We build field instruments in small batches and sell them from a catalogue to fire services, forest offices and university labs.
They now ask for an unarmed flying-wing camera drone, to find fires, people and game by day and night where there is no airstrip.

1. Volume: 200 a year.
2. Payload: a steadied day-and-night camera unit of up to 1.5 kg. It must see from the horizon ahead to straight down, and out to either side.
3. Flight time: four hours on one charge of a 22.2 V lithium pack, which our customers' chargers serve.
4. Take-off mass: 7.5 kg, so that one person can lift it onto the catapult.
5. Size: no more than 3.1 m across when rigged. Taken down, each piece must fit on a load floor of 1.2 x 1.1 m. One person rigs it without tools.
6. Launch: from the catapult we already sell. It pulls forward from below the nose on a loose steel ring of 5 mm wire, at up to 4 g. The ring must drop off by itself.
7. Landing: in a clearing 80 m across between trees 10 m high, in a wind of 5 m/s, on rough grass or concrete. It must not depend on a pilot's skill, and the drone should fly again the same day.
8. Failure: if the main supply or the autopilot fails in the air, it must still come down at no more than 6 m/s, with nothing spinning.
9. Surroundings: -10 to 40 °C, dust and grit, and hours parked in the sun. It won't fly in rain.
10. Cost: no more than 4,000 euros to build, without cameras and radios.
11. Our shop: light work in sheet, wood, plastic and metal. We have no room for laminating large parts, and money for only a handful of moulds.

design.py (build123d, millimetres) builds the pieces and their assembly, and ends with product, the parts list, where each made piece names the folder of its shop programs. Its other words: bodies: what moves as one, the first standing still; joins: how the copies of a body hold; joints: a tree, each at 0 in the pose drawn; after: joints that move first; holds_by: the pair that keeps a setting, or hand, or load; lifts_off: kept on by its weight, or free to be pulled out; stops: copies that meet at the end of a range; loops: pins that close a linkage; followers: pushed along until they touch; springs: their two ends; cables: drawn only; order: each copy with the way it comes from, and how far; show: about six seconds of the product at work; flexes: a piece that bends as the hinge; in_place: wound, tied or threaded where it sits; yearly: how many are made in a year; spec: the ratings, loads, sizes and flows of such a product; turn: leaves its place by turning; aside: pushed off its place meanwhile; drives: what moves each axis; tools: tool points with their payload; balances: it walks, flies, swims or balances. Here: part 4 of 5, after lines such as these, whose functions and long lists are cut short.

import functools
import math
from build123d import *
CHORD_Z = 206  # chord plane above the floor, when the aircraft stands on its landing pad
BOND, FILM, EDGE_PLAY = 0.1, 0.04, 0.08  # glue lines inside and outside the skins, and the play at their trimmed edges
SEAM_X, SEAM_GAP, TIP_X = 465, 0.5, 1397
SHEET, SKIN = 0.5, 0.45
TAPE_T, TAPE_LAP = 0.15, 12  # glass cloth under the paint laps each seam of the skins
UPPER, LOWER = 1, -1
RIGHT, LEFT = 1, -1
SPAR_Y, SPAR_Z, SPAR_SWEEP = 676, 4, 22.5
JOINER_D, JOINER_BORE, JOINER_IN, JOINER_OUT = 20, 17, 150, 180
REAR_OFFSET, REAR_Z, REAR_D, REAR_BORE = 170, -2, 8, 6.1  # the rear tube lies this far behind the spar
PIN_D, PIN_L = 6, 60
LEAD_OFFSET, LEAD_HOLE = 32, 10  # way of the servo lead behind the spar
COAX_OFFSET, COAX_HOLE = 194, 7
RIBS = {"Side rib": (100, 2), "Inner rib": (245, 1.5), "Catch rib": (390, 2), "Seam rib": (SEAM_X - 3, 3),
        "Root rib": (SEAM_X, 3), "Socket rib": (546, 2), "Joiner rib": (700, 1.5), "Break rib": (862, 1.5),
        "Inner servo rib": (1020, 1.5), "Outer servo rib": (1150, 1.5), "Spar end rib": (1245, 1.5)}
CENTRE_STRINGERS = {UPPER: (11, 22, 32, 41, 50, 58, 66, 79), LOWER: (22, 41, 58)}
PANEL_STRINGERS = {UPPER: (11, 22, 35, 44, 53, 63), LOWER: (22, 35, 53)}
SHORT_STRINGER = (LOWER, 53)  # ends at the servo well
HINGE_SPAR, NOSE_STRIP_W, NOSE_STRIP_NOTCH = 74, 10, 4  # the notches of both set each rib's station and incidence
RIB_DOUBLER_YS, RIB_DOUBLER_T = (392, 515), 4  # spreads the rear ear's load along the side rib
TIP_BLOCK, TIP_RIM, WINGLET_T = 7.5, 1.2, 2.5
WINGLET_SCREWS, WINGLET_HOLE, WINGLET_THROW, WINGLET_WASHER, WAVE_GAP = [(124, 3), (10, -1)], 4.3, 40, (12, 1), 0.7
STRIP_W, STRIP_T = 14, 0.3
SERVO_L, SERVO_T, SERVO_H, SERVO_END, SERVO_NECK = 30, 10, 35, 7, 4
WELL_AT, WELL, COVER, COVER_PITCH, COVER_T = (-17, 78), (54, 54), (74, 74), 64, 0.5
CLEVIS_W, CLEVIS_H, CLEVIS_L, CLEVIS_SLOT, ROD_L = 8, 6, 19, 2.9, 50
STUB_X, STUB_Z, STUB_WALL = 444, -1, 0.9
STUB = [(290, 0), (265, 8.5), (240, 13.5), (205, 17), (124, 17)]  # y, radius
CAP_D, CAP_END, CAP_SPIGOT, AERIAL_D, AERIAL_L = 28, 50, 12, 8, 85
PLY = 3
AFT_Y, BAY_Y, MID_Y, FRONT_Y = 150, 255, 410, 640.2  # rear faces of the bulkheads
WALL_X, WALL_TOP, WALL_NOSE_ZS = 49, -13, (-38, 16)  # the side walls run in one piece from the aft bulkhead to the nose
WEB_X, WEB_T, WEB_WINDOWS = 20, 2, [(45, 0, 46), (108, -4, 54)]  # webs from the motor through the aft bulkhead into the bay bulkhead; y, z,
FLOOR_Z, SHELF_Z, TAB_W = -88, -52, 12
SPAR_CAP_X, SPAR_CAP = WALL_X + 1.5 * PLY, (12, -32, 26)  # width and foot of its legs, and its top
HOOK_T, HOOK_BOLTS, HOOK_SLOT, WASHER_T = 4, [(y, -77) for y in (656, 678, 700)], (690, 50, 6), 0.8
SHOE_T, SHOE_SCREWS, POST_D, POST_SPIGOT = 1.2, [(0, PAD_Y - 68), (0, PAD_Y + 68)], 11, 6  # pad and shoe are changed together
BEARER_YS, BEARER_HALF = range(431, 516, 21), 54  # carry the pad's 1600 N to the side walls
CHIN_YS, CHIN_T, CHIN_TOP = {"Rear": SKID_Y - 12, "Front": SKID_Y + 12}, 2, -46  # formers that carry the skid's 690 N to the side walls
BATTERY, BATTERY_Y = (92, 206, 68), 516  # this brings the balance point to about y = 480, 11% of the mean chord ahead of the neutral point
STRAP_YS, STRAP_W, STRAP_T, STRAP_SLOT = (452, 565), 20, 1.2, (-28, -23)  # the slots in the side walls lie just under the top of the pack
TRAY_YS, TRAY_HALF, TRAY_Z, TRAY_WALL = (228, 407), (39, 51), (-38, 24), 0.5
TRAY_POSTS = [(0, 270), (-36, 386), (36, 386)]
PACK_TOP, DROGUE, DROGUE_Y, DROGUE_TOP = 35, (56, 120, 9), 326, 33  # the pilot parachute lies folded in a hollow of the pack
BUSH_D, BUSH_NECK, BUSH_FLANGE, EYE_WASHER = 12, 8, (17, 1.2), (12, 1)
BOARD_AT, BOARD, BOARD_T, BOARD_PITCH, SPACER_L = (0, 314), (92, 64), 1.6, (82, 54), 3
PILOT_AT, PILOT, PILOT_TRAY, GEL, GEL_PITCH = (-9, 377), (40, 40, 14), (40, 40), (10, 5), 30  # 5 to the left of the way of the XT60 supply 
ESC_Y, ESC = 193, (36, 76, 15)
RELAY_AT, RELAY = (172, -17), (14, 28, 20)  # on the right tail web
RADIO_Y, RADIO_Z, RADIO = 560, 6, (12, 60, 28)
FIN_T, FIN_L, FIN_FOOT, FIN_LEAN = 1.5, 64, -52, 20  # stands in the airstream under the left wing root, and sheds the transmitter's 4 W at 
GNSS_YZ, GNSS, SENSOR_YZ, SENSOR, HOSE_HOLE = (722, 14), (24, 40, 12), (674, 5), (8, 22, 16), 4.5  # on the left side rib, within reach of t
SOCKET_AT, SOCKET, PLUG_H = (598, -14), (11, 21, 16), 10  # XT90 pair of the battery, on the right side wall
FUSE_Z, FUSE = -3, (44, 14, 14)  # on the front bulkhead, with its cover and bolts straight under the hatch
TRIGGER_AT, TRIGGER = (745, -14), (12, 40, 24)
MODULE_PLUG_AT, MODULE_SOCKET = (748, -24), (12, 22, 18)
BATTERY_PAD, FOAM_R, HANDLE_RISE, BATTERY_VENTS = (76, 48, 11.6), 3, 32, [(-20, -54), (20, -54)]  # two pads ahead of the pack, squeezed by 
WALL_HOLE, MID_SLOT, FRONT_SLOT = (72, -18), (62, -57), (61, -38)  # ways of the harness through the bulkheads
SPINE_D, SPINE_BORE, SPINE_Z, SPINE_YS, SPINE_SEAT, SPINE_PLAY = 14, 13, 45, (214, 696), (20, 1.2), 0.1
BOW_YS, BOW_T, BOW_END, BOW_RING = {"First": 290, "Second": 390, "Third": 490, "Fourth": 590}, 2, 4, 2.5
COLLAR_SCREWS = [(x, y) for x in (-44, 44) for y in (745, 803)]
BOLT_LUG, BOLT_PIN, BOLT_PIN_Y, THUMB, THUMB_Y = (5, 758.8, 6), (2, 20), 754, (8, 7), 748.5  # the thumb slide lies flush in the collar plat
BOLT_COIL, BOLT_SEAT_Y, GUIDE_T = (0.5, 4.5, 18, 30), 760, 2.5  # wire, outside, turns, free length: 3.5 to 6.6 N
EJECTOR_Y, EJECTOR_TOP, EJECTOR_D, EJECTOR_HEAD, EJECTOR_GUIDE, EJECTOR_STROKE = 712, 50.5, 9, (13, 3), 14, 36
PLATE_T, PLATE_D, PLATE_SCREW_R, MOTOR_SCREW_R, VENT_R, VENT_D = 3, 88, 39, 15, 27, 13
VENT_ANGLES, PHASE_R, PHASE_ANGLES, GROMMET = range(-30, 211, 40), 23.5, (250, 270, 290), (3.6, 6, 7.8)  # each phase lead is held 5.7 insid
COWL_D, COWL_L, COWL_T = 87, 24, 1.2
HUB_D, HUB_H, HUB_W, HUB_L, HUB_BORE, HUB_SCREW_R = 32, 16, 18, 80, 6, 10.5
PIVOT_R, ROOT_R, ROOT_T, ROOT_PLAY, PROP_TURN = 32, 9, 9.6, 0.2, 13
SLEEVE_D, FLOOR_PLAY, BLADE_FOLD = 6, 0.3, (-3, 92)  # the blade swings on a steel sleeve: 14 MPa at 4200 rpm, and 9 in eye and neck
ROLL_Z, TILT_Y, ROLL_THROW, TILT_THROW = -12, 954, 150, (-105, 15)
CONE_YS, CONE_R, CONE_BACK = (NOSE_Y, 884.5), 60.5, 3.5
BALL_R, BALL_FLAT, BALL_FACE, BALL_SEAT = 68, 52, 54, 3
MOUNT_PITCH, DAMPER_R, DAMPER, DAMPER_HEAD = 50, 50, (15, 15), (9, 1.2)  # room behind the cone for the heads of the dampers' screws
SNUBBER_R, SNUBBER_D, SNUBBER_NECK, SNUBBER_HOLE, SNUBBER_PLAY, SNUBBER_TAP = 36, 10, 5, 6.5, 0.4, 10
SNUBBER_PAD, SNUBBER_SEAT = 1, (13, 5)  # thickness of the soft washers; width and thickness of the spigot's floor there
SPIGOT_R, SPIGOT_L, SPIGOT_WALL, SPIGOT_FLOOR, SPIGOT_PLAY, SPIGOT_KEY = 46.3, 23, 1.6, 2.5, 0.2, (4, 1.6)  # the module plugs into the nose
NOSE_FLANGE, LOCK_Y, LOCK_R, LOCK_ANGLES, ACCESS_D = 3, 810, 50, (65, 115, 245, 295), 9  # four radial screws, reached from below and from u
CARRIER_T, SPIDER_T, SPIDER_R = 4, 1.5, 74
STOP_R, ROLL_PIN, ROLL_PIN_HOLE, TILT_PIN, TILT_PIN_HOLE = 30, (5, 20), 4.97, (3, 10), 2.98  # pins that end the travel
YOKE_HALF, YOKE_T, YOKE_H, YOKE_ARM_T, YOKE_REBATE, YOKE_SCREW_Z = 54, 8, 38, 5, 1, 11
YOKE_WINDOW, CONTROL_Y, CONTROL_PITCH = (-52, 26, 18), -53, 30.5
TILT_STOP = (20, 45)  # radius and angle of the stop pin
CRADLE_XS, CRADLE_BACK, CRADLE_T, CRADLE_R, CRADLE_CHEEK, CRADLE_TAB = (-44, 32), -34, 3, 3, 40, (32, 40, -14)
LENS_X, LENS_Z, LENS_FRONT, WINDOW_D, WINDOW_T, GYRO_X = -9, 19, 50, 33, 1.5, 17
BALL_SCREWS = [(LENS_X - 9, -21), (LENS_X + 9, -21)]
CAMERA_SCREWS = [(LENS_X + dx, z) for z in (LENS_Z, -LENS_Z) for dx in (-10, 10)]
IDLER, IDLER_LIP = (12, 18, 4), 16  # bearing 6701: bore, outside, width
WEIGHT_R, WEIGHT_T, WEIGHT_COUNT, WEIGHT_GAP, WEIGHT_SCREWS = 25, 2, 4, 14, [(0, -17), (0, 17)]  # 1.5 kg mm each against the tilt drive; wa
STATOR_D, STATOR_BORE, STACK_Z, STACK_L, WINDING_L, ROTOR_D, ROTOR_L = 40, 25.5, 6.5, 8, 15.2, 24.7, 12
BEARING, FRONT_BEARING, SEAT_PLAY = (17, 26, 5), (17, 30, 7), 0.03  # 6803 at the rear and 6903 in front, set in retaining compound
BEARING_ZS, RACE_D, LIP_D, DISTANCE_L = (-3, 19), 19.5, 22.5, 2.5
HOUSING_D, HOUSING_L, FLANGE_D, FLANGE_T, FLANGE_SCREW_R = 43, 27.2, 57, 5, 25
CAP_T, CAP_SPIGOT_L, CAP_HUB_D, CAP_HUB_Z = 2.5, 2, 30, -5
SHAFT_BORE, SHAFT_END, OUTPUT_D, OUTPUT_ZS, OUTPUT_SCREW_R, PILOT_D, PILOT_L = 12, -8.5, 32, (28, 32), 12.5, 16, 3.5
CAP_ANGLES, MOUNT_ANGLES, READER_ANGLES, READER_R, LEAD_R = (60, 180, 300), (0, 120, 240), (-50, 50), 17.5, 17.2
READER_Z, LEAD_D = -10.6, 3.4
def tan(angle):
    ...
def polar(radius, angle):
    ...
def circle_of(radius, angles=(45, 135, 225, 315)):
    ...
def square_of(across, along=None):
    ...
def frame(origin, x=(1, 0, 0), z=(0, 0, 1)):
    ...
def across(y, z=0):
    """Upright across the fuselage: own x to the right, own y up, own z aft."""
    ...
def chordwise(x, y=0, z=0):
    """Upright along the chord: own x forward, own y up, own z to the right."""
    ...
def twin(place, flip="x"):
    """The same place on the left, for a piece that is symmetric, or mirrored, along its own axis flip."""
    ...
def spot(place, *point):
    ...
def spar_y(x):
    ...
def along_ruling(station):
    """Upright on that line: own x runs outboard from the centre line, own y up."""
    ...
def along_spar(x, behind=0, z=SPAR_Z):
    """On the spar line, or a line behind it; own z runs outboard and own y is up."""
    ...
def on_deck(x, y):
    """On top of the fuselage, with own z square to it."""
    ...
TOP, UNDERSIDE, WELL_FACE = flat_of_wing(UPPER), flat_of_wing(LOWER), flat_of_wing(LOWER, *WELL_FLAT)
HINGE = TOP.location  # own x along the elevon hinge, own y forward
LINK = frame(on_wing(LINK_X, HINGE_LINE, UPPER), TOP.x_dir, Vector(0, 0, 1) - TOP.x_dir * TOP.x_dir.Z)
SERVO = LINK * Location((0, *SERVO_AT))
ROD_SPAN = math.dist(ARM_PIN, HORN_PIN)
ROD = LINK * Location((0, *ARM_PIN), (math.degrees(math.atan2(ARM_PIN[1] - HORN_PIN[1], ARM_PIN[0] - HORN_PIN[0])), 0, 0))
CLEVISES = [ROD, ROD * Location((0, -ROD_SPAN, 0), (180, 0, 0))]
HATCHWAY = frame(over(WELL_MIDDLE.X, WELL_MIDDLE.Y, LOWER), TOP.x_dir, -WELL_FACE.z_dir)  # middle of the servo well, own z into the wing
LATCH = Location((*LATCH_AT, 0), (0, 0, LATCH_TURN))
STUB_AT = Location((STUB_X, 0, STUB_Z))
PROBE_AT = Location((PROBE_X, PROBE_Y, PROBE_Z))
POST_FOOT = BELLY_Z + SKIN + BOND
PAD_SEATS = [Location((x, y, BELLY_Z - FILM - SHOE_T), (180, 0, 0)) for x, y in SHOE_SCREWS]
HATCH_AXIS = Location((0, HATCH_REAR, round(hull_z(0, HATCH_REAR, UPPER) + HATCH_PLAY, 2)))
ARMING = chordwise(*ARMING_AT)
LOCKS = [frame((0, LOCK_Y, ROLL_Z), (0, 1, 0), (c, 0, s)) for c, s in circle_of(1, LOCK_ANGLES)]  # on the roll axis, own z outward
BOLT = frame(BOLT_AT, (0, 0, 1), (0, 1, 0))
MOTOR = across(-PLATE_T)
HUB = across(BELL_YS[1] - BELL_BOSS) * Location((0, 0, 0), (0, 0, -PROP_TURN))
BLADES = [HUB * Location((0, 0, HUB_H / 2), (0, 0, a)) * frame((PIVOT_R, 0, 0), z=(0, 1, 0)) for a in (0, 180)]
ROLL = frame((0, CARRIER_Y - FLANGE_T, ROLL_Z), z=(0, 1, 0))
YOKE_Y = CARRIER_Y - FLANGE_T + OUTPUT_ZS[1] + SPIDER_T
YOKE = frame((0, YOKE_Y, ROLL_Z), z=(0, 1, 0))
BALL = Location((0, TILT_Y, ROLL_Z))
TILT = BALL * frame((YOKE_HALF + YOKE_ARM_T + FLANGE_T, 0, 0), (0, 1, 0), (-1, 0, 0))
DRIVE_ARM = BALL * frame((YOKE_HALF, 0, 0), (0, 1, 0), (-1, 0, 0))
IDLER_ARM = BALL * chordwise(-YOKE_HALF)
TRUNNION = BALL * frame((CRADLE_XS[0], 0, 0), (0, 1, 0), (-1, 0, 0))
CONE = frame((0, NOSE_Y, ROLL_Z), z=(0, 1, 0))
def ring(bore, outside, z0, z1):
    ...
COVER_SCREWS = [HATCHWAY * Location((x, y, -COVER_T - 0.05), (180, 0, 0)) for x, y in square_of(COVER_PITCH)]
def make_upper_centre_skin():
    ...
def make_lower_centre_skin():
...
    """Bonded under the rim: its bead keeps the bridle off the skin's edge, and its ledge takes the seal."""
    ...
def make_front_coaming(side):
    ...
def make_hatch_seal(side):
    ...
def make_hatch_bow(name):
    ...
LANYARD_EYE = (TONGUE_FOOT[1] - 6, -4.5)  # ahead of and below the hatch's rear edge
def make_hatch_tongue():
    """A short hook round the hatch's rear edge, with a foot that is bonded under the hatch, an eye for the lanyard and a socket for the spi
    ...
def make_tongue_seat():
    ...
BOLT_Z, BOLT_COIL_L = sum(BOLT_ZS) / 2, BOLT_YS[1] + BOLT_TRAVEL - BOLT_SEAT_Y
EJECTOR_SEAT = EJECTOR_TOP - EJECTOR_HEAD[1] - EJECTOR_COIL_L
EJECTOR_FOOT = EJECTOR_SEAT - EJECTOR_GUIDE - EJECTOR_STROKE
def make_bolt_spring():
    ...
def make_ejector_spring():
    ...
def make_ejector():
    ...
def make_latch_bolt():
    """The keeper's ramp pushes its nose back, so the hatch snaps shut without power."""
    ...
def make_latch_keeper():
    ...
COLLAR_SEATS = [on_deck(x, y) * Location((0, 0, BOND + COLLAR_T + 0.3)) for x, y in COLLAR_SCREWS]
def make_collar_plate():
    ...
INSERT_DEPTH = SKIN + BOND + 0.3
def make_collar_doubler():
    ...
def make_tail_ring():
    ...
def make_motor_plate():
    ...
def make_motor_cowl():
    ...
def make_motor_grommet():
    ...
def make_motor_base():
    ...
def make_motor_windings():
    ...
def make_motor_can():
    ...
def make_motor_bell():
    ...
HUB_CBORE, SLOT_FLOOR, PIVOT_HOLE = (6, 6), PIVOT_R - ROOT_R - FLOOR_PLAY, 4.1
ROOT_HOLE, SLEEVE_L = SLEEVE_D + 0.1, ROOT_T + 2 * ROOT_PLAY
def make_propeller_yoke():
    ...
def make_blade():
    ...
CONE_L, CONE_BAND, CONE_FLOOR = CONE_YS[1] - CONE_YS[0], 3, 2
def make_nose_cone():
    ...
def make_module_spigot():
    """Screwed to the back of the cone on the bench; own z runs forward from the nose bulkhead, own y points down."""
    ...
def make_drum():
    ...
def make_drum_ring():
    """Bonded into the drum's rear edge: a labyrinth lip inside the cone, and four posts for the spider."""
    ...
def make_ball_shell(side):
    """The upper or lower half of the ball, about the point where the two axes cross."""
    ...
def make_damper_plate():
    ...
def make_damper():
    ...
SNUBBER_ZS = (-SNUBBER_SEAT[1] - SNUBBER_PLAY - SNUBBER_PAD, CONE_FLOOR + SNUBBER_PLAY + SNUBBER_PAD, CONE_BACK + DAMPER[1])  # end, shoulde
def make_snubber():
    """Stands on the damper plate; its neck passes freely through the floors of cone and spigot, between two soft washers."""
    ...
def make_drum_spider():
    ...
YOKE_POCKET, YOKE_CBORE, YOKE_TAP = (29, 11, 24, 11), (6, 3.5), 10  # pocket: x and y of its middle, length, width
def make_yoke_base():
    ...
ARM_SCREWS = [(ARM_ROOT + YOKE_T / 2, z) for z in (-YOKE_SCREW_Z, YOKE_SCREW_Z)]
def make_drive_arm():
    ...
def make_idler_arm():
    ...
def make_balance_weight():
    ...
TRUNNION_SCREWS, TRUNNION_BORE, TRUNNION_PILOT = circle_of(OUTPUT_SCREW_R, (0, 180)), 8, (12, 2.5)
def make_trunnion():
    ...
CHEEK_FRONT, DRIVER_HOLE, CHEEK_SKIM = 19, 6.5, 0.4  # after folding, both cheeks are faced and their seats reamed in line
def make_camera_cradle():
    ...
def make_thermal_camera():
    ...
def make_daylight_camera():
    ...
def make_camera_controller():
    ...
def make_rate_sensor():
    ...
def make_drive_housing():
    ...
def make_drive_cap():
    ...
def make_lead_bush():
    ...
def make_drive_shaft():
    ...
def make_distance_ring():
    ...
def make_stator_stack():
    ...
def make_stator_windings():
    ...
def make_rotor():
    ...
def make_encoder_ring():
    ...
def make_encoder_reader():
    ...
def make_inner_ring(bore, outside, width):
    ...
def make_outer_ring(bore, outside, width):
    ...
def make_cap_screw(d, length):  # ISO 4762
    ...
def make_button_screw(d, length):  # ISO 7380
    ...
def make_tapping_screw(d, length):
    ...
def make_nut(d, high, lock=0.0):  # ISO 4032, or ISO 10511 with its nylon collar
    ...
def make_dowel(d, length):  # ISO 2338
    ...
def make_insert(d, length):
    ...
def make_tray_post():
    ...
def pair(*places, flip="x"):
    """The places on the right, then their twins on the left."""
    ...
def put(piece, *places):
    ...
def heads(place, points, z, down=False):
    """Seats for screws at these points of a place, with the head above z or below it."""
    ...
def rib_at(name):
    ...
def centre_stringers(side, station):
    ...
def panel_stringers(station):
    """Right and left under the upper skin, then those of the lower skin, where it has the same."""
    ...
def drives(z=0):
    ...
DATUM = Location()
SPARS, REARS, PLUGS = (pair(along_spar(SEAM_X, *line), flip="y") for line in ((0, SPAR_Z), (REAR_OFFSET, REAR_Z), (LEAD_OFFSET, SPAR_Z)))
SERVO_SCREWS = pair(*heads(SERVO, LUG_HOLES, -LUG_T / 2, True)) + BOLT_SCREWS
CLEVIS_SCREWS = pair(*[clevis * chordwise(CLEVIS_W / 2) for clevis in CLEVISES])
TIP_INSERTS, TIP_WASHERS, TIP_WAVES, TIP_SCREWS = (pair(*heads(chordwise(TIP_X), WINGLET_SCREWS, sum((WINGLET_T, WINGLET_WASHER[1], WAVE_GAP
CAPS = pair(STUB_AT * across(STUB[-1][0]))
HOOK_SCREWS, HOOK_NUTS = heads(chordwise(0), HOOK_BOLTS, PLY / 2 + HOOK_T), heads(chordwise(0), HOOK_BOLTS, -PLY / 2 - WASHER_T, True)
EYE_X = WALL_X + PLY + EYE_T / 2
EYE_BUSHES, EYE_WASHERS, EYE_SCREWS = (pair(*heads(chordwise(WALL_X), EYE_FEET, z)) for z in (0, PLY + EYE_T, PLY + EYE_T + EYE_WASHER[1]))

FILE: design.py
BOARD_Z, PILOT_Z = FLOOR_Z + SPACER_L, FLOOR_Z + GEL[1] + 2
POST_SCREWS = heads(DATUM, TRAY_POSTS, FLOOR_Z - PLY, True) + heads(DATUM, TRAY_POSTS, TRAY_Z[0] + TRAY_WALL)
SOCKET_PLACE, FUSE_PLACE = Location((WALL_X + PLY + SOCKET[0] / 2, *SOCKET_AT)), Location((0, FRONT_Y - FUSE[1] / 2, FUSE_Z))
RELAY_PLACE = Location((WEB_X - RELAY[0] / 2, *RELAY_AT))
TRIGGER_PLACE, MODULE_PLUG = Location((WALL_X - TRIGGER[0] / 2, *TRIGGER_AT)), frame((MODULE_SOCKET[0] / 2 - WALL_X, *MODULE_PLUG_AT), z=(0, 1, 0))
PACK, EJECTOR_END = Location((0, BATTERY_Y, FLOOR_Z)), Location((0, EJECTOR_Y, EJECTOR_FOOT), (180, 0, 0))
DATA_RADIO, TRANSMITTER = (Location((side * (RIBS["Side rib"][0] - RADIO[0] / 2 - behind), RADIO_Y, RADIO_Z)) for side, behind in ((RIGHT, 0), (LEFT, FIN_T)))
GNSS_AT, SENSOR_AT = ((size[0] / 2 - RIBS["Side rib"][0], *place) for size, place in ((GNSS, GNSS_YZ), (SENSOR, SENSOR_YZ)))
COLLAR_INSERTS = [on_deck(x, y) * Location((0, 0, -INSERT_DEPTH)) for x, y in COLLAR_SCREWS]
BELL = MOTOR * Location((0, 0, 0), -PROP_TURN)
PIVOTS = HUB * frame((0, 0, HUB_H / 2), z=(0, 1, 0))
PIVOT_SCREWS, PIVOT_NUTS = (heads(PIVOTS, circle_of(PIVOT_R, (0, 180)), way * HUB_W / 2, way < 0) for way in (1, -1))
DAMPERS, SNUBBERS = (circle_of(radius, (0, 90, 180, 270)) for radius in (DAMPER_R, SNUBBER_R))
CAP_SCREWS, MOUNT_SCREWS = ([p for drive in drives() for p in heads(drive, circle_of(FLANGE_SCREW_R, angles), -CAP_T, True)] for angles in (CAP_ANGLES, MOUNT_ANGLES))
READER_SCREWS = [p for drive in drives() for p in heads(drive, circle_of(READER_R, READER_ANGLES), READER_Z, True)]
REAR_BEARINGS, FRONT_BEARINGS = (drives(z) for z in BEARING_ZS)
YOKE_SCREWS = [p for arm in (DRIVE_ARM, IDLER_ARM) for p in heads(arm, ARM_SCREWS, -YOKE_ARM_T, True)]
SHELL_SCREWS = heads(BALL, BALL_SCREWS, CRADLE_TAB[1] + BALL_SEAT) + heads(BALL, BALL_SCREWS, -CRADLE_TAB[1] - BALL_SEAT, True)
CONTROLLER = IDLER_ARM * Location((CONTROL_Y, 0, -YOKE_ARM_T - SPACER_L), (180, 0, 0))

if __name__ == "__main__":
    servo_case, servo_arm, small_screw, big_screw = make_servo_case(), make_servo_arm(), make_tapping_screw(2.2, 6.5), make_tapping_screw(2.9, 9.5)
    spacer, radio, pane, insert = ring(3.2, 6, 0, SPACER_L), make_radio(), ring(0, WINDOW_D, 0, WINDOW_T - 0.05), make_insert(4, 6)
    assembly = Compound(children=[
        *put(make_lower_centre_skin(), DATUM),  # Lower centre skin
        *put(make_upper_centre_skin(), DATUM),  # Upper centre skin
        *put(make_aft_bulkhead(), across(AFT_Y + PLY / 2)),  # Aft bulkhead
        *put(make_bay_bulkhead(), across(BAY_Y + PLY / 2)),  # Bay bulkhead
        *put(make_mid_bulkhead(), across(MID_Y + PLY / 2)),  # Mid bulkhead
        *put(make_front_bulkhead(), across(FRONT_Y + PLY / 2)),  # Front bulkhead
        *put(make_nose_bulkhead(), DATUM),  # Nose bulkhead
        *put(make_side_wall(), *pair(chordwise(WALL_X + PLY / 2), flip="z")),  # Side wall
        *put(make_tail_web(), *pair(chordwise(WEB_X + WEB_T / 2), flip="z")),  # Tail web
        *put(make_ear_doubler(), *pair(across(MID_Y - PLY / 2), across(MID_Y + 1.5 * PLY), flip="z")),  # Ear doubler
        *put(make_spar_cap(), *pair(chordwise(SPAR_CAP_X), flip="z")),  # Spar cap
        *put(make_bridle_eye(), *pair(chordwise(EYE_X), flip="z")),  # Bridle eye
        *put(make_eye_bush(), *EYE_BUSHES),  # Eye bush
        *put(ring(4.3, EYE_WASHER[0], 0, EYE_WASHER[1]), *EYE_WASHERS),  # Eye washer
        *put(make_button_screw(4, 8), *EYE_SCREWS),  # Eye screw
        *put(make_controller_shelf(), Location((0, 0, SHELF_Z - PLY / 2))),  # Controller shelf
        *put(make_electronics_deck(), Location((0, 0, FLOOR_Z - PLY / 2))),  # Electronics deck
        *put(make_battery_floor(), Location((0, 0, FLOOR_Z - PLY / 2))),  # Battery floor
        *put(make_keel(), chordwise(0)),  # Keel
        *put(make_launch_hook(), chordwise((PLY + HOOK_T) / 2)),  # Launch hook
        *put(make_button_screw(4, 14), *HOOK_SCREWS),  # Hook screw
        *put(ring(4.3, 9, 0, WASHER_T), *heads(chordwise(0), HOOK_BOLTS, -PLY / 2, True)),  # Hook washer
        *put(make_nut(4, 3.2, 1.8), *HOOK_NUTS),  # Hook nut
        *put(make_belly_pad(), DATUM),  # Belly pad
        *put(make_pad_shoe(), DATUM),  # Pad shoe
        *put(make_button_screw(4, 8), *PAD_SEATS),  # Pad screw
        *put(make_pad_post(), *heads(DATUM, SHOE_SCREWS, POST_FOOT)),  # Pad post
        *put(insert, *heads(DATUM, SHOE_SCREWS, POST_FOOT, True)),  # Pad insert
        *put(make_belly_bearer(), *map(across, BEARER_YS)),  # Belly bearer
        *put(make_nose_skid(), DATUM),  # Nose skid
        *put(make_chin_former("Rear"), across(CHIN_YS["Rear"])),  # Rear chin former
        *put(make_chin_former("Front"), across(CHIN_YS["Front"])),  # Front chin former
        *put(make_spar_knuckle(), Location((0, SPAR_Y, SPAR_Z))),  # Spar knuckle
        *put(make_centre_spar(), *SPARS),  # Centre spar
        *put(make_rear_spar(), *REARS),  # Rear spar
        *put(make_rib("Side rib"), *rib_at("Side rib")),  # Side rib
        *put(make_rib_doubler(), *pair(chordwise(RIBS["Side rib"][0] - RIB_DOUBLER_T / 2), flip="z")),  # Rib doubler
        *put(make_rib("Inner rib"), *rib_at("Inner rib")),  # Inner rib
        *put(make_rib("Catch rib"), *rib_at("Catch rib")),  # Catch rib
        *put(make_rib("Seam rib"), *rib_at("Seam rib")),  # Seam rib
        *centre_stringers(UPPER, 11),  # Top stringer 11
        *centre_stringers(UPPER, 22),  # Top stringer 22
        *centre_stringers(UPPER, 32),  # Top stringer 32
        *centre_stringers(UPPER, 41),  # Top stringer 41
        *centre_stringers(UPPER, 50),  # Top stringer 50
        *centre_stringers(UPPER, 58),  # Top stringer 58
        *centre_stringers(UPPER, 66),  # Top stringer 66
        *centre_stringers(UPPER, 79),  # Top stringer 79
        *centre_stringers(LOWER, 22),  # Bottom stringer 22
        *centre_stringers(LOWER, 41),  # Bottom stringer 41
        *centre_stringers(LOWER, 58),  # Bottom stringer 58
        *put(make_centre_nose_strip(), *pair(DATUM, flip="z")),  # Centre nose strip
        *put(make_wing_tape("centre nose", RIGHT), DATUM),  # Right centre nose tape
        *put(make_wing_tape("centre nose", LEFT), DATUM),  # Left centre nose tape
        *put(make_wing_tape("centre trailing", RIGHT), DATUM),  # Right centre trailing tape
        *put(make_wing_tape("centre trailing", LEFT), DATUM),  # Left centre trailing tape
        *put(make_boom_tape(RIGHT), DATUM),  # Right boom tape
        *put(make_boom_tape(LEFT), DATUM),  # Left boom tape
        *put(make_wing_socket(), *PLUGS),  # Wing socket
        *put(make_stub_fairing(RIGHT), STUB_AT),  # Right stub fairing
        *put(make_stub_fairing(LEFT), twin(STUB_AT)),  # Left stub fairing
        *put(make_stub_cap(), *CAPS),  # Stub cap
        *put(make_aerial(), *[cap * Location((0, 0, STUB[-1][0] - CAP_END - 2)) for cap in CAPS]),  # Aerial
        *put(make_probe_mast(), PROBE_AT),  # Probe mast
        *put(make_probe(), PROBE_AT * frame((0, 0, 0), z=(0, 1, 0))),  # Airspeed probe

        *put(make_upper_panel_skin(RIGHT), DATUM),  # Right upper skin
        *put(make_lower_panel_skin(RIGHT), DATUM),  # Right lower skin
        *put(make_upper_panel_skin(LEFT), DATUM),  # Left upper skin
        *put(make_lower_panel_skin(LEFT), DATUM),  # Left lower skin
        *put(make_panel_spar(), *SPARS),  # Panel spar
        *put(make_tip_spar(), *pair(along_spar(TIP_X - TIP_BLOCK), flip="y")),  # Tip spar
        *put(make_joiner(), *SPARS),  # Joiner
        *put(make_pin_socket(), *REARS),  # Pin socket
        *put(make_dowel(PIN_D, PIN_L), *[rear * Location((0, 0, -PIN_L / 2)) for rear in REARS]),  # Incidence pin
        *put(make_wing_plug(), *PLUGS),  # Wing plug
        *put(make_rib("Root rib"), *rib_at("Root rib")),  # Root rib
        *put(make_rib("Socket rib"), *rib_at("Socket rib")),  # Socket rib
        *put(make_rib("Joiner rib"), *rib_at("Joiner rib")),  # Joiner rib
        *put(make_rib("Break rib"), *rib_at("Break rib")),  # Break rib
        *put(make_rib("Inner servo rib"), *rib_at("Inner servo rib")),  # Inner servo rib
        *put(make_rib("Outer servo rib"), *rib_at("Outer servo rib")),  # Outer servo rib
        *put(make_rib("Spar end rib"), *rib_at("Spar end rib")),  # Spar end rib
        *panel_stringers(11),  # Panel stringer 11
        *panel_stringers(22),  # Panel stringer 22
        *panel_stringers(35),  # Panel stringer 35
        *panel_stringers(44),  # Panel stringer 44
        *panel_stringers(53),  # Panel stringer 53
        *panel_stringers(63),  # Panel stringer 63
        *put(make_panel_stringer(SHORT_STRINGER[1], LOWER), *pair(stringer_at(*SHORT_STRINGER), flip="z")),  # Short stringer
        *put(make_hinge_spar(), *pair(along_ruling(HINGE_SPAR), flip="z")),  # Hinge spar
        *put(make_panel_nose_strip(), *pair(DATUM, flip="z")),  # Panel nose strip
        *put(make_wing_tape("panel nose", RIGHT), DATUM),  # Right panel nose tape
        *put(make_wing_tape("panel nose", LEFT), DATUM),  # Left panel nose tape
        *put(make_wing_tape("panel trailing", RIGHT), DATUM),  # Right panel trailing tape
        *put(make_wing_tape("panel trailing", LEFT), DATUM),  # Left panel trailing tape
        *put(make_tip_block(RIGHT), DATUM),  # Right tip block
        *put(make_tip_block(LEFT), DATUM),  # Left tip block
        *put(make_winglet(), *pair(chordwise(TIP_X + WINGLET_T / 2), flip="z")),  # Winglet
        *put(insert, *TIP_INSERTS),  # Tip insert
        *put(ring(4.3, WINGLET_WASHER[0], 0, WINGLET_WASHER[1]), *TIP_WASHERS),  # Winglet washer
        *put(ring(4.3, 9, 0, WAVE_GAP), *TIP_WAVES),  # Winglet spring washer
        *put(make_button_screw(4, 10), *TIP_SCREWS),  # Winglet screw
        *put(make_joint_strip(RIGHT), LATCH),  # Right joint strip
        *put(make_joint_strip(LEFT), twin(LATCH)),  # Left joint strip

        *put(make_elevon_shell(RIGHT), HINGE),  # Right elevon shell
        *put(make_elevon_shell(LEFT), twin(HINGE)),  # Left elevon shell
        *put(make_horn_rib(), *pair(HINGE * HORN_RIB, flip="z")),  # Horn rib
        *put(make_elevon_skin(), *pair(HINGE * Location((0, 0, -SHEET / 2)), flip="z")),  # Elevon skin
        *put(make_hinge_strip(), *pair(HINGE * Location((HINGE_L / 2, 0, STRIP_T / 2 + 0.03)))),  # Hinge strip
        *put(make_horn(RIGHT), LINK),  # Right horn
        *put(make_horn(LEFT), twin(LINK)),  # Left horn
        *put(make_servo_frame(RIGHT), HATCHWAY),  # Right servo frame
        *put(make_servo_frame(LEFT), twin(HATCHWAY)),  # Left servo frame
        *put(servo_case, *pair(SERVO, flip="z"), BOLT),  # Servo case
        *put(servo_arm, *pair(SERVO, flip="y"), BOLT),  # Servo arm
        *put(small_screw, *SERVO_SCREWS),  # Servo screw
        *put(make_servo_cover(), *pair(HATCHWAY * Location((0, 0, -COVER_T / 2 - 0.05)), flip="z")),  # Servo cover
        *put(small_screw, *pair(*COVER_SCREWS)),  # Cover screw
        *put(make_clevis(), *pair(*CLEVISES, flip="z")),  # Clevis
        *put(make_cap_screw(2, 8), *CLEVIS_SCREWS),  # Clevis screw
        *put(ring(0, 3, -ROD_L, 0), *pair(ROD * frame((0, (ROD_L - ROD_SPAN) / 2, 0), z=(0, 1, 0)))),  # Pushrod
        *put(make_nut(3, 2.4), *pair(*[clevis * across(-CLEVIS_L) for clevis in CLEVISES])),  # Pushrod nut

        *put(make_battery(), PACK),  # Battery
        *put(make_battery_handle(), PACK),  # Battery handle
        *put(make_battery_strap(), *heads(DATUM, [(0, y) for y in STRAP_YS], 0)),  # Battery strap
        *put(make_battery_pad(), *[across(FRONT_Y - BATTERY_PAD[2] * (k + 0.5), FLOOR_Z + BATTERY[2] / 2) for k in (0, 1)]),  # Battery pad
        *put(make_battery_socket(), SOCKET_PLACE),  # Battery socket
        *put(make_battery_plug(), SOCKET_PLACE),  # Battery plug
        *put(make_arming_holder(), ARMING),  # Arming holder
        *put(make_battery_socket(), ARMING),  # Arming socket
        *put(make_arming_plug(), ARMING),  # Arming plug
        *put(unit_box(FUSE, 1), FUSE_PLACE),  # Main fuse
        *put(make_power_board(), Location((*BOARD_AT, BOARD_Z))),  # Power board
        *put(spacer, *heads(DATUM, BOARD_HOLES, FLOOR_Z)),  # Board spacer
        *put(make_button_screw(3, 12), *heads(DATUM, BOARD_HOLES, FLOOR_Z - PLY, True)),  # Board screw
        *put(make_nut(3, 2.4, 1.6), *heads(DATUM, BOARD_HOLES, BOARD_Z + BOARD_T)),  # Board nut
        *put(unit_box((GEL[0], GEL[0], GEL[1]), 0.5), *heads(Location(PILOT_AT), square_of(GEL_PITCH), FLOOR_Z + GEL[1] / 2)),  # Gel pad
        *put(make_autopilot_tray(), Location((*PILOT_AT, PILOT_Z - 1))),  # Autopilot tray
        *put(make_autopilot(), Location((*PILOT_AT, PILOT_Z))),  # Autopilot
        *put(make_motor_controller(), Location((0, ESC_Y, SHELF_Z))),  # Motor controller
        *put(unit_box(RELAY, 1), RELAY_PLACE),  # Brake relay
        *put(make_cooling_fin(), chordwise(FIN_T / 2 - RIBS["Side rib"][0])),  # Cooling fin
        *put(radio, TRANSMITTER),  # Video transmitter
        *put(radio, DATA_RADIO),  # Data radio
        *put(unit_box(GNSS, 1), Location(GNSS_AT)),  # Satellite receiver
        *put(unit_box(SENSOR, 1), Location(SENSOR_AT)),  # Airspeed sensor
        *put(unit_box(TRIGGER, 1), TRIGGER_PLACE),  # Release controller
        *put(make_module_socket(), MODULE_PLUG),  # Module socket
        *put(make_module_plug(), MODULE_PLUG),  # Module plug

        *put(make_tray_post(), *heads(DATUM, TRAY_POSTS, FLOOR_Z)),  # Tray post
        *put(make_button_screw(3, 8), *POST_SCREWS),  # Post screw
        *put(make_parachute_tray(), DATUM),  # Parachute tray
        *put(make_parachute(), DATUM),  # Parachute
        *put(unit_box(DROGUE, 4), Location((0, DROGUE_Y, DROGUE_TOP - DROGUE[2] / 2))),  # Pilot parachute
        *put(make_hatch(), DATUM),  # Hatch
        *put(ring(SPINE_BORE, SPINE_D, *SPINE_YS), frame((0, 0, SPINE_Z), z=(0, 1, 0))),  # Hatch spine
        *put(make_hatch_bow("First"), across(BOW_YS["First"])),  # First hatch bow
        *put(make_hatch_bow("Second"), across(BOW_YS["Second"])),  # Second hatch bow
        *put(make_hatch_bow("Third"), across(BOW_YS["Third"])),  # Third hatch bow
        *put(make_hatch_bow("Fourth"), across(BOW_YS["Fourth"])),  # Fourth hatch bow
        *put(make_hatch_seal(RIGHT), DATUM),  # Right hatch seal
        *put(make_hatch_seal(LEFT), DATUM),  # Left hatch seal
        *put(make_rear_coaming(RIGHT), DATUM),  # Right rear coaming
        *put(make_rear_coaming(LEFT), DATUM),  # Left rear coaming
        *put(make_front_coaming(RIGHT), DATUM),  # Right front coaming
        *put(make_front_coaming(LEFT), DATUM),  # Left front coaming
        *put(make_hatch_tongue(), HATCH_AXIS),  # Hatch tongue
        *put(make_tongue_seat(), HATCH_AXIS),  # Tongue seat
        *put(make_latch_bolt(), DATUM),  # Latch bolt
        *put(make_dowel(*BOLT_PIN), chordwise(-BOLT_PIN[1] / 2, BOLT_PIN_Y, BOLT_Z)),  # Bolt pin
        *put(make_bolt_spring(), frame((0, BOLT_SEAT_Y, BOLT_Z), z=(0, 1, 0))),  # Bolt spring
        *put(make_ejector(), Location((0, EJECTOR_Y, EJECTOR_TOP))),  # Ejector
        *put(make_ejector_spring(), Location((0, EJECTOR_Y, EJECTOR_SEAT))),  # Ejector spring
        *put(ring(3.7, 11, 0, WASHER_T), EJECTOR_END),  # Ejector washer
        *put(big_screw, EJECTOR_END * Location((0, 0, WASHER_T))),  # Ejector screw
        *put(make_latch_keeper(), DATUM),  # Latch keeper
        *put(make_collar_plate(), DATUM),  # Collar plate
        *put(make_collar_doubler(), DATUM),  # Collar doubler
        *put(insert, *COLLAR_INSERTS),  # Collar insert
        *put(make_button_screw(4, 8), *COLLAR_SEATS),  # Collar screw

        *put(make_tail_ring(), across(0)),  # Tail ring
        *put(make_insert(3, 6), *heads(across(0), circle_of(PLATE_SCREW_R), 0)),  # Tail insert
        *put(make_motor_plate(), across(-PLATE_T / 2)),  # Motor plate

        *put(make_motor_grommet(), *heads(MOTOR, circle_of(PHASE_R, PHASE_ANGLES), 0)),  # Motor grommet
        *put(make_motor_cowl(), MOTOR),  # Motor cowl
        *put(make_button_screw(3, 10), *heads(MOTOR, circle_of(PLATE_SCREW_R), COWL_T)),  # Plate screw
        *put(make_button_screw(4, 8), *heads(MOTOR, circle_of(MOTOR_SCREW_R), -PLATE_T, True)),  # Motor screw
        *put(make_motor_base(), MOTOR),  # Motor base
        *put(make_motor_windings(), MOTOR),  # Motor windings
        *put(make_motor_can(), BELL),  # Motor can
        *put(make_motor_bell(), BELL),  # Motor bell
        *put(make_propeller_yoke(), HUB),  # Propeller yoke
        *put(make_cap_screw(3, 16), *heads(HUB, circle_of(HUB_SCREW_R), HUB_H - HUB_CBORE[1])),  # Hub screw
        *put(make_blade(), *BLADES),  # Blade
        *put(ring(PIVOT_HOLE, SLEEVE_D, -SLEEVE_L / 2, SLEEVE_L / 2), *BLADES),  # Pivot sleeve
        *put(make_button_screw(4, 25), *PIVOT_SCREWS),  # Pivot screw
        *put(make_nut(4, 3.2, 1.8), *PIVOT_NUTS),  # Pivot nut

        *put(make_nose_cone(), CONE),  # Nose cone
        *put(insert, *heads(CONE, square_of(MOUNT_PITCH), 0, True)),  # Cone insert
        *put(make_module_spigot(), CONE),  # Module spigot
        *put(make_button_screw(4, 8), *heads(CONE, square_of(MOUNT_PITCH), -SPIGOT_FLOOR, True)),  # Spigot screw
        *put(insert, *[lock * Location((0, 0, SPIGOT_R - 0.4)) for lock in LOCKS]),  # Spigot insert
        *put(make_button_screw(4, 10), *[lock * Location((0, 0, LOCK_R)) for lock in LOCKS]),  # Module screw
        *put(make_damper(), *heads(CONE, DAMPERS, CONE_BACK)),  # Damper
        *put(make_button_screw(4, 6), *heads(CONE, DAMPERS, CONE_BACK - CONE_FLOOR, True)),  # Rear damper screw
        *put(make_button_screw(4, 8), *heads(ROLL, DAMPERS, FLANGE_T + CARRIER_T)),  # Front damper screw
        *put(make_damper_plate(), ROLL * Location((0, 0, FLANGE_T + CARRIER_T / 2))),  # Damper plate
        *put(make_snubber(), *heads(CONE, SNUBBERS, 0)),  # Snubber
        *put(ring(SNUBBER_NECK, SNUBBER_D, 0, SNUBBER_PAD), *heads(CONE, SNUBBERS, SNUBBER_ZS[1], True), *heads(CONE, SNUBBERS, SNUBBER_ZS[0])),  # Snubber pad
        *put(ring(3.2, 9, 0, WASHER_T), *heads(CONE, SNUBBERS, SNUBBER_ZS[0], True)),  # Snubber washer
        *put(make_button_screw(3, 8), *heads(CONE, SNUBBERS, SNUBBER_ZS[0] - WASHER_T, True)),  # Rear snubber screw
        *put(make_button_screw(3, 10), *heads(ROLL, SNUBBERS, FLANGE_T + CARRIER_T)),  # Front snubber screw
        *put(make_dowel(*ROLL_PIN), ROLL * Location((-STOP_R, 0, FLANGE_T)), YOKE * Location((STOP_R, 0, YOKE_T - ROLL_PIN[1]))),  # Roll stop pin
        *put(make_drive_housing(), *drives()),  # Drive housing
        *put(make_drive_cap(), *drives()),  # Drive cap
        *put(make_drive_shaft(), *drives()),  # Drive shaft
        *put(make_stator_stack(), *drives(STACK_Z)),  # Stator stack
        *put(make_stator_windings(), *drives(STACK_Z)),  # Stator windings
        *put(make_rotor(), *drives(STACK_Z - (ROTOR_L - STACK_L) / 2)),  # Rotor
        *put(make_distance_ring(), *[d * Location((0, 0, z)) for d in drives() for z in (BEARING_ZS[0] + BEARING[2], BEARING_ZS[1] - DISTANCE_L)]),  # Distance ring
        *put(make_inner_ring(*BEARING), *REAR_BEARINGS),  # Inner ring
        *put(make_outer_ring(*BEARING), *REAR_BEARINGS),  # Outer ring
        *put(make_inner_ring(*FRONT_BEARING), *FRONT_BEARINGS),  # Front inner ring
        *put(make_outer_ring(*FRONT_BEARING), *FRONT_BEARINGS),  # Front outer ring
        *put(ring(21.4, 25.6, -1, 0), *drives(BEARING_ZS[0])),  # Preload washer
        *put(make_encoder_ring(), *drives()),  # Encoder ring
        *put(make_encoder_reader(), *drives()),  # Encoder reader
        *put(make_cap_screw(2, 12), *READER_SCREWS),  # Reader screw
        *put(make_cap_screw(2.5, 6), *CAP_SCREWS),  # Cap screw
        *put(make_cap_screw(2.5, 12), *MOUNT_SCREWS),  # Drive screw
        *put(make_lead_bush(), *[drive * Location((-LEAD_R, 0, -CAP_T)) for drive in drives()]),  # Lead bush
        *put(ring(SHAFT_BORE - 1, SHAFT_BORE - BOND, SHAFT_END, OUTPUT_ZS[1] + SPIDER_T + YOKE_T), ROLL),  # Shaft liner
        *put(ring(TRUNNION_BORE - 1, TRUNNION_BORE - BOND, -TRUNNION_PILOT[1], 15), TRUNNION),  # Trunnion liner
        *put(make_drum_spider(), YOKE * Location((0, 0, -SPIDER_T / 2))),  # Drum spider
        *put(make_yoke_base(), YOKE),  # Yoke base
        *put(make_cap_screw(3, 10), *heads(YOKE, circle_of(OUTPUT_SCREW_R), YOKE_T - YOKE_CBORE[1])),  # Base screw
        *put(make_drive_arm(), DRIVE_ARM),  # Drive arm
        *put(make_idler_arm(), IDLER_ARM),  # Idler arm
        *put(make_cap_screw(3, 10), *YOKE_SCREWS),  # Arm screw
        *put(make_inner_ring(*IDLER), IDLER_ARM * Location((0, 0, -IDLER[2]))),  # Idler inner ring
        *put(make_outer_ring(*IDLER), IDLER_ARM * Location((0, 0, -IDLER[2]))),  # Idler outer ring
        *put(make_dowel(*TILT_PIN), IDLER_ARM * Location((*polar(*TILT_STOP), -YOKE_ARM_T))),  # Tilt stop pin
        *put(make_balance_weight(), *[IDLER_ARM * Location((0, 0, -YOKE_ARM_T - WEIGHT_T * (k + 0.5))) for k in range(WEIGHT_COUNT)]),  # Balance weight
        *put(make_button_screw(3, 12), *heads(IDLER_ARM, WEIGHT_SCREWS, -YOKE_ARM_T - WEIGHT_T * WEIGHT_COUNT, True)),  # Weight screw
        *put(make_camera_controller(), CONTROLLER),  # Camera controller
        *put(spacer, *heads(CONTROLLER, square_of(CONTROL_PITCH), -SPACER_L)),  # Controller spacer
        *put(make_button_screw(3, 8), *heads(CONTROLLER, square_of(CONTROL_PITCH), 1.6)),  # Controller screw
        *put(make_drum(), YOKE),  # Drum
        *put(make_drum_ring(), YOKE),  # Drum ring
        *put(big_screw, *heads(YOKE, circle_of(SPIDER_R), -SPIDER_T, True)),  # Drum screw
        *put(make_camera_cradle(), BALL),  # Camera cradle
        *put(make_cap_screw(3, 6), *heads(TILT, circle_of(OUTPUT_SCREW_R), OUTPUT_ZS[1] + CRADLE_T - CHEEK_SKIM)),  # Cradle screw
        *put(make_trunnion(), TRUNNION),  # Trunnion
        *put(make_cap_screw(2.5, 5), *heads(TRUNNION, TRUNNION_SCREWS, 2.5)),  # Trunnion screw
        *put(make_thermal_camera(), BALL * frame((LENS_X, CRADLE_BACK + CRADLE_T, LENS_Z), z=(0, 1, 0))),  # Thermal camera
        *put(make_daylight_camera(), BALL * frame((LENS_X, CRADLE_BACK + CRADLE_T, -LENS_Z), z=(0, 1, 0))),  # Daylight camera
        *put(make_cap_screw(2.5, 6), *heads(BALL * across(CRADLE_BACK), CAMERA_SCREWS, 0)),  # Camera screw
        *put(make_rate_sensor(), BALL * frame((GYRO_X, CRADLE_BACK + CRADLE_T, 0), (0, 0, 1), (0, 1, 0))),  # Rate sensor
        *put(make_ball_shell(UPPER), BALL),  # Upper ball shell
        *put(make_ball_shell(LOWER), BALL),  # Lower ball shell
        *put(make_button_screw(3, 6), *SHELL_SCREWS),  # Shell screw
        *put(pane, BALL * across(BALL_FACE, LENS_Z) * Location((LENS_X, 0))),  # Thermal window
        *put(pane, BALL * across(BALL_FACE, -LENS_Z) * Location((LENS_X, 0))),  # Daylight window
    ])


# ---------------------------------------------------------------- the product

def at(point):
    return [round(v, 3) for v in Vector(point) + Vector(0, 0, CHORD_Z)]


def heading(vector):
    return [round(v, 5) for v in Vector(vector).normalized()]


def sided(point, side):
    x, y, z = Vector(point)
    return Vector(side * x, y, z)


def copies(name, count, group=0):
    """The names of count copies; group picks the first, second or third such lot."""
    return [f"{name}-{group * count + k + 1}" for k in range(count)]


def singles(names):
    return [f"{name}-1" for name in names]


def joined(how, one, *others):
    return [[one, other, how] for other in others]


def step(names, way, travel=20):
    return {"put": [names] if isinstance(names, str) else names, "from": heading(way), "travel": travel}


def made(material, finish, *names, **more):
    return {name: {"folder": name.lower().replace(" ", "_"), "material": material, "finish": finish, **more} for name in names}


def stock(size, *names, finish="stainless steel"):
    return {name: {"bought": size, "finish": finish} for name in names}


def unit(name, material, finish, grams, **more):
    return {"bought": name, "material": material, "finish": finish, "grams": grams, **more}


def tapped(d, pitch, points, z0, z1):
    return [{"male": False, "d": d, "pitch": pitch, "from": [x, y, z0], "to": [x, y, z1]} for x, y in points]


def cable(d, finish, *runs):
    """runs: a body's name, then the corners that lie on it, and so on. Each corner is bent to 3.3 diameters."""
    corners, body = [], "frame"
    for item in runs:
        if isinstance(item, str):
            body = item
        else:
            corners.append((body, Vector(item)))
    through = [[corners[0][0], at(corners[0][1]), heading(corners[1][1] - corners[0][1])]]
    shares = [0.85, *[0.48] * (len(corners) - 3), 0.85]  # of each leg, that one bend may take
    for (_, a), (body, b), (_, c), before, after in zip(corners, corners[1:], corners[2:], shares, shares[1:]):
        cut = min(max(3.3 * d * tan((b - a).get_angle(c - b) / 2), 1.5 * d), before * (b - a).length, after * (c - b).length)
        through += [[body, at(b + (end - b).normalized() * cut), heading(way)] for end, way in ((a, b - a), (c, c - b))]
    through.append([corners[-1][0], at(corners[-1][1]), heading(corners[-1][1] - corners[-2][1])])
    return {"d": d, "finish": finish, "through": through}


X, Y, Z = Vector(1, 0, 0), Vector(0, 1, 0), Vector(0, 0, 1)
SIDES = (("right", RIGHT, 0), ("left", LEFT, 1))
CENTRE_WOOD = {side: [f"{name} stringer {station}" for station in CENTRE_STRINGERS[side]] for side, name in ((UPPER, "Top"), (LOWER, "Bottom"))}
TAPE_GRAMS = {"centre nose": 2, "centre trailing": 2, "boom": 1.5, "panel nose": 6, "panel trailing": 2.5}
FORMERS = ["Aft bulkhead-1", "Bay bulkhead-1", "Mid bulkhead-1", "Front bulkhead-1", "Nose bulkhead-1"]
CHINS, BOWS = [f"{name} chin former" for name in CHIN_YS], [f"{name} hatch bow" for name in BOW_YS]
COAMINGS, SEALS = [f"{own} {end} coaming" for own in ("Right", "Left") for end in ("rear", "front")], ["Right hatch seal", "Left hatch seal"]
PALE, DARK, BLACK, ANODISED = "#e6ebf2 paint", "#2b2d30 paint", "#1c1d1f plastic", "#1c1d1f anodised aluminium"
MOTOR_NAME = "brushless outrunner motor 6315, 190 KV, 22.2 V 700 W, 1.0 N m, two shielded ball bearings"
SERVO_NAME = "flat wing servo 10 mm, 7.4 V, 0.8 N m, four steel spur stages 300:1, ball-bearing output, sealed, with arm and plug-in lead"
TORQUE_NAME = "frameless torque motor 40 x 8, bore 17, 0.1 N m"
ENCODER_NAME = "absolute magnetic encoder, ring 28, bore 17, 5 V, with reader board"


def elevon_axis(side):
    return heading(sided(TOP.x_dir, side) * side)  # positive: trailing edge down


def outboard(side):
    return sided(polar(1, -SPAR_SWEEP), side)


def panel_wood(side, k):
    """The stringers of a panel under one skin."""
    return [f"Short stringer-{k + 1}" if (side, station) == SHORT_STRINGER else f"Panel stringer {station}-{k + 1 + 2 * (side == LOWER)}" for station in PANEL_STRINGERS[side]]


def centre_wood(side, k):
    return [f"{name}-{k + 1}" for name in CENTRE_WOOD[side]]


def panel_steps(name, side, k):
    """One outer panel, built in its lower skin."""
    # The glue of ribs, joiner, pin and plug sets on one master root, so any panel fits any centre section
    own, n, out, down, hinge = name.title(), k + 1, outboard(side), sided(WELL_FACE.z_dir, side), sided(TOP.x_dir, side)
    below = sided(-Plane(LINK).z_dir, side)
    rod = sided(Plane(ROD).y_dir, side)
    return [{"group": f"{name} tip", "steps": [{"put": [f"{own} tip block-1"]}, step(copies("Tip insert", 2, k), X * side)]},
            {"group": f"{name} ribs", "steps": [
                {"put": [f"Panel spar-{n}"]}, *(step(f"{rib}-{n}", -out, 900) for rib in PANEL_RIBS[::-1]),
                step(f"Pin socket-{n}", -out, 160), step(f"Joiner-{n}", -out, JOINER_OUT + 10), step(f"Incidence pin-{n}", -out, 40), step(f"Wing plug-{n}", -out),
                step(f"Tip spar-{n}", out, 60), step(f"@{name} tip", out, 30),
                step(f"Hinge spar-{n}", Z, 30), step(f"Panel nose strip-{n}", Y), *(step(panel_wood(skin, k), Z * skin) for skin in (UPPER, LOWER))]},
            {"group": f"{name} elevon", "steps": [{"put": [f"{own} elevon shell-1"]}, step(f"Horn rib-{n}", Z), step(f"Elevon skin-{n}", Z), step(f"{own} horn-1", -Z)]},
            {"group": f"{name} pushrod", "steps": [
                {"put": [f"Pushrod-{n}"]}, *(step(f"{part}-{2 * k + end}", way) for end, way in ((1, rod), (2, -rod)) for part in ("Pushrod nut", "Clevis"))]},
            {"group": f"{name} panel", "steps": [
                {"put": [f"{own} lower skin-1"]}, step(f"{own} servo frame-1", Z, 40), step(f"@{name} ribs", Z, 50), step(f"{own} upper skin-1", Z, 50),
                step(f"{own} panel nose tape-1", Y), step(f"{own} panel trailing tape-1", -Y),
                step([f"Servo case-{n}", f"Servo arm-{n}"], below, 30), step(copies("Servo screw", 2, k), below), step(f"Servo cover-{n}", down, 30), step(copies("Cover screw", 4, k), down),
                step(f"@{name} elevon", -Y, 100), step(f"Hinge strip-{n}", Z), step(f"@{name} pushrod", below), step(copies("Clevis screw", 2, k), hinge, 10),
                step(f"Winglet-{n}", X * side), *(step(copies(f"Winglet {part}", 2, k), X * side) for part in ("washer", "spring washer", "screw"))]}]


def drive_steps(name, k):
    """One direct drive, built from the rear of its housing."""
    n, front = k + 1, Plane(drives()[k]).z_dir
    rear, fore = 2 * k + 1, 2 * k + 2
    return {"group": name, "steps": [
        {"put": [f"Drive housing-{n}"]}, step([f"Front inner ring-{n}", f"Front outer ring-{n}"], -front, 30), step(f"Drive shaft-{n}", front, 45), step(f"Distance ring-{fore}", -front, 35),
        step([f"Stator stack-{n}", f"Stator windings-{n}", f"Rotor-{n}"], -front, 35), step(f"Distance ring-{rear}", -front), step([f"Inner ring-{n}", f"Outer ring-{n}"], -front),
        step(f"Preload washer-{n}", -front), step(f"Drive cap-{n}", -front), step([*copies("Cap screw", 3, k), f"Lead bush-{n}"], -front),
        step([f"Encoder ring-{n}", f"Encoder reader-{n}"], -front), step(copies("Reader screw", 2, k), -front)]}


def drive_output(k):
    return [f"Drive shaft-{k + 1}", f"Rotor-{k + 1}", f"Encoder ring-{k + 1}", *copies("Distance ring", 2, k), f"Inner ring-{k + 1}", f"Front inner ring-{k + 1}"]


def drive_fixed(k):
    return [*(f"{name}-{k + 1}" for name in ("Drive housing", "Drive cap", "Stator stack", "Stator windings", "Preload washer", "Encoder reader", "Lead bush")),
            f"Outer ring-{k + 1}", f"Front outer ring-{k + 1}", *copies("Cap screw", 3, k), *copies("Drive screw", 3, k), *copies("Reader screw", 2, k)]


def on_pilot(x, y):
    """Level with the autopilot's sockets, whose floors lie 18 from its middle."""
    return PILOT_AT[0] + x, PILOT_AT[1] + y, PILOT_Z + 8


def from_fuse(y, z):
    """Corners of a lead from the end of the fuse holder out over the right side wall."""
    return [spot(FUSE_PLACE, FUSE[0] / 2, y, z), spot(FUSE_PLACE, FUSE[0] / 2 + 8, y, z), spot(FUSE_PLACE, WALL_X - 5, y - 12, z)]


def wing_cables(side):
    """Servo lead from the autopilot to the root socket and on to the servo; coaxial lead from the radio to the aerial."""
    def line(x, behind, z=SPAR_Z):
        return side * x, spar_y(x) - behind, z

    plug, (x, z), radio = along_spar(SEAM_X, LEAD_OFFSET), WALL_HOLE, (DATA_RADIO if side == RIGHT else TRANSMITTER).position.X
    return [cable(3.2, "orange plastic", on_pilot(side * 18, -10), on_pilot(side * 27, -10), (side * 44, 358, -60), (side * 66, 358, -54), (side * x, 391, z + 3), (side * x, 470, z + 3),
                  line(x, LEAD_OFFSET), sided(spot(plug, 0, 0, -18), side)),
            *(cable(1.4, f"{colour} plastic", sided(spot(plug, 0, up, 16), side), line(1028, LEAD_OFFSET, SPAR_Z + up), *(sided(spot(SERVO, along, 16, up), side) for along in (-58, -SERVO_NECK - SERVO_H)))
              for colour, up in (("brown", -1.5), ("red", 0), ("orange", 1.5))),
            cable(2, "black plastic", (radio, RADIO_Y - 38, RADIO_Z), (radio, 508, RADIO_Z), (side * 78, 484, 2), line(78, COAX_OFFSET, REAR_Z), line(412, COAX_OFFSET, REAR_Z), (side * STUB_X, 280, REAR_Z),
                  (side * STUB_X, 250, REAR_Z), (side * STUB_X, 212, -8), (side * STUB_X, 176, -7), (side * STUB_X, 152, STUB_Z), (side * STUB_X, CAP_END + 2 + AERIAL_L, STUB_Z))]


def left_wall(k):
    """Corners of the k-th lead outside the left side wall, from the electronics bay to that wall's front window."""
    return [(-MID_SLOT[0], 395, -44 - 4.5 * k), (-MID_SLOT[0], 470, -44 - 4.5 * k), (-FRONT_SLOT[0], 600, -31 - 4.5 * k), (-FRONT_SLOT[0], 680, -31 - 4.5 * k), (-38, 694, -31 - 4.5 * k)]


def module_lead(d, finish, k, angle, *corners):
    """A lead that ends in the module's socket, and its other half from the plug through the roll shaft."""
    x, y, z = MODULE_PLUG.position + Vector(0, 0, -6 * k)
    return [cable(d, finish, *corners, (x, y - MODULE_SOCKET[2] - 12, z), (x, y - MODULE_SOCKET[2], z)), cable(d, finish, (x, y + PLUG_H, z), (x, y + PLUG_H + 14, z), *through_roll(angle))]


def lanyard():
    """From the hatch to the pilot parachute. It comes taut before the hatch has blown back to the propeller."""
    eye, z, front = spot(HATCH_AXIS, 0, *LANYARD_EYE), DROGUE_TOP + 0.8, DROGUE_Y + DROGUE[1] / 2 - 6
    return cable(1.5, "white fabric", "hatch", eye, eye + Vector(-14, 0, 0), "frame", (-22, 244, PACK_TOP + 2), (-22, 268, PACK_TOP + 1), (-22, 284, z), (-22, front, z), (-11, front, z), (-11, 306, z), (-11, 300, z - 1))


def through_roll(angle, y_in=790):
    """Corners of a lead that twists in the hollow roll shaft and ends on the camera controller."""
    x, z = polar(3.3, angle)
    face = YOKE_Y + YOKE_T + 4.5
    return [(x, y_in, ROLL_Z + z), "camera roll", (x, face, ROLL_Z + z), (-36, face, ROLL_Z + 1.6 * z), (-48, face + 14, ROLL_Z + 1.6 * z), (CONTROLLER.position.X, face + 16, ROLL_Z + 1.6 * z)]


def through_trunnion(angle):
    """Corners of a lead from the camera controller that twists in the hollow trunnion."""
    y, z = polar(2.2, angle)
    return ["camera roll", (-65, 918, ROLL_Z + 2 * z), (-66, 928, ROLL_Z + 2 * z), (-73, 940, ROLL_Z + z), (-73, TILT_Y + y, ROLL_Z + z), "camera tilt", (-38, TILT_Y + y, ROLL_Z + z)]


def on_board(x, y, z):
    return BOARD_AT[0] + x, BOARD_AT[1] + y, BOARD_Z + BOARD_T + z


product = {
    "name": "Flying wing camera drone",
    "yearly": 200,
    "balances": True,
    "pieces": {
        **made("PC", PALE, "Lower centre skin", "Upper centre skin", "Right upper skin", "Right lower skin", "Left upper skin", "Left lower skin",
               "Right elevon shell", "Left elevon shell", "Elevon skin", "Servo cover"),
        **made("PC", "#66686a paint", "Hatch"),
        **made("PC", "grey plastic", "Parachute tray"),
        **made("plywood", "plywood", *RIBS, "Aft bulkhead", "Bay bulkhead", "Mid bulkhead", "Front bulkhead", "Controller shelf", "Electronics deck", "Battery floor", "Keel", "Autopilot tray",
               "Horn rib", "Side wall", "Tail web", "Rib doubler", "Ear doubler", "Spar cap", "Belly bearer", *CHINS, *BOWS),
        **made("spruce", "spruce", *CENTRE_WOOD[UPPER], *CENTRE_WOOD[LOWER], *(f"Panel stringer {station}" for station in PANEL_STRINGERS[UPPER]), "Short stringer",
               "Hinge spar", "Centre nose strip", "Panel nose strip"),
        **made("plywood", PALE, "Winglet"),
        **made("PA12", PALE, "Right stub fairing", "Left stub fairing", "Probe mast", "Right horn", "Left horn"),
        **made("PA12", "grey plastic", "Right tip block", "Left tip block", "Right servo frame", "Left servo frame", "Hatch tongue", "Tongue seat", "Latch keeper", "Ejector", "Collar doubler",
               "Nose bulkhead", "Module spigot", "Arming holder", "Pad post", "Pad shoe", *COAMINGS),
        **made("ABS", "#2b2d30 plastic", "Nose cone", "Drum"),
        **made("PA12", DARK, "Upper ball shell", "Lower ball shell", "Collar plate", "Latch bolt"),
        **made("PA12", BLACK, "Right joint strip", "Left joint strip", "Stub cap", "Tail ring", "Motor cowl", "Drum ring"),
        **made("fabric", "#e6ebf2 fabric", "Hinge strip"),
        **made("foam", "dark grey foam", "Belly pad", "Nose skid", "Battery pad"),
        **made("PA6-GF30", BLACK, "Blade"),
        **made("aluminium 6061-T6", "aluminium", "Launch hook", "Bridle eye", "Cooling fin", "Damper plate", "Drum spider", "Drive housing", "Drive cap", "Yoke base", "Drive arm", "Idler arm", "Distance ring"),
        **made("aluminium 7075-T6", "aluminium", "Drive shaft", "Trunnion", "Eye bush", "Snubber"),
        **made("alloy steel 42CrMo4", "zinc steel", "Spar knuckle"),
        **made("aluminium 6061-T6", ANODISED, "Motor plate"),
        **made("aluminium 7075-T6", ANODISED, "Propeller yoke"),
        **made("aluminium 5052-H32", "aluminium", "Camera cradle"),
        **made("stainless steel 304", "stainless steel", "Balance weight", "Bolt spring", "Ejector spring"),
        **made("FR4", "green", "Power board"),
        **{f"{own} {seam} tape": unit(f"glass cloth tape {2 * TAPE_LAP} mm, laid in resin, cut for the {own.lower()} {seam} seam", "fabric", PALE, grams) for own in ("Right", "Left") for seam, grams in TAPE_GRAMS.items()},
        "Centre spar": unit("telescoping carbon fibre tube 24 x 20.1, bore +0.05, cut to length", "carbon fibre", BLACK, 96),
        "Panel spar": unit("telescoping carbon fibre tube 22 x 20.1, bore +0.05, cut to the panel's length", "carbon fibre", BLACK, 83),
        "Joiner": unit("ground carbon fibre tube 20 h9 x 17, cut to length", "carbon fibre", BLACK, 48),
        "Tip spar": unit("ground carbon fibre tube 20 h9 x 19, cut to length", "carbon fibre", BLACK, 9),
        "Hatch spine": unit("carbon fibre tube 14 x 13, cut to length", "carbon fibre", BLACK, 16),
        **{seal: unit(f"self-adhesive soft sealing foam 4 x 4, 3 kPa, cut for the {seal.lower()}", "foam", "black foam", 1.1) for seal in SEALS},
        "Rear spar": unit("telescoping carbon fibre tube 8 x 6.1, bore +0.05, cut to length", "carbon fibre", BLACK, 13),
        "Pin socket": unit("telescoping carbon fibre tube 8 x 6.1, bore +0.05, cut short", "carbon fibre", BLACK, 5),
        "Incidence pin": unit("ground carbon fibre rod 6 h9, cut to length", "carbon fibre", BLACK, 2.7),
        "Wing socket": unit("keyed three-pole socket 10 mm, 5 A", "PA6", BLACK, 2),
        "Wing plug": unit("keyed three-pole plug 10 mm, 5 A", "PA6", BLACK, 2),
        "Aerial": unit("sleeve dipole aerial 8 x 85", "brass", "brass", 7),
        "Airspeed probe": unit("pitot-static probe 6 x 130", "aluminium", "aluminium", 7),
        "Servo case": unit(SERVO_NAME, "aluminium", "#a02020 anodised aluminium", 26),
        "Servo arm": unit(SERVO_NAME, "aluminium", "aluminium", 2),
        "Clevis": unit("aluminium clevis M3, pin M2", "aluminium", "aluminium", 1.5, threads=[
            {"male": False, "d": 3, "pitch": 0.5, "from": [0, -CLEVIS_L, 0], "to": [0, -10, 0]}, {"male": False, "d": 2, "pitch": 0.4, "from": [-CLEVIS_SLOT / 2, 0, 0], "to": [-CLEVIS_W / 2, 0, 0]}]),
        "Battery": unit("lithium polymer battery pack 6S, 22.2 V, 25 Ah, 555 Wh, with protection board and thermistor", "lithium cells", "#27508f plastic", 2600),
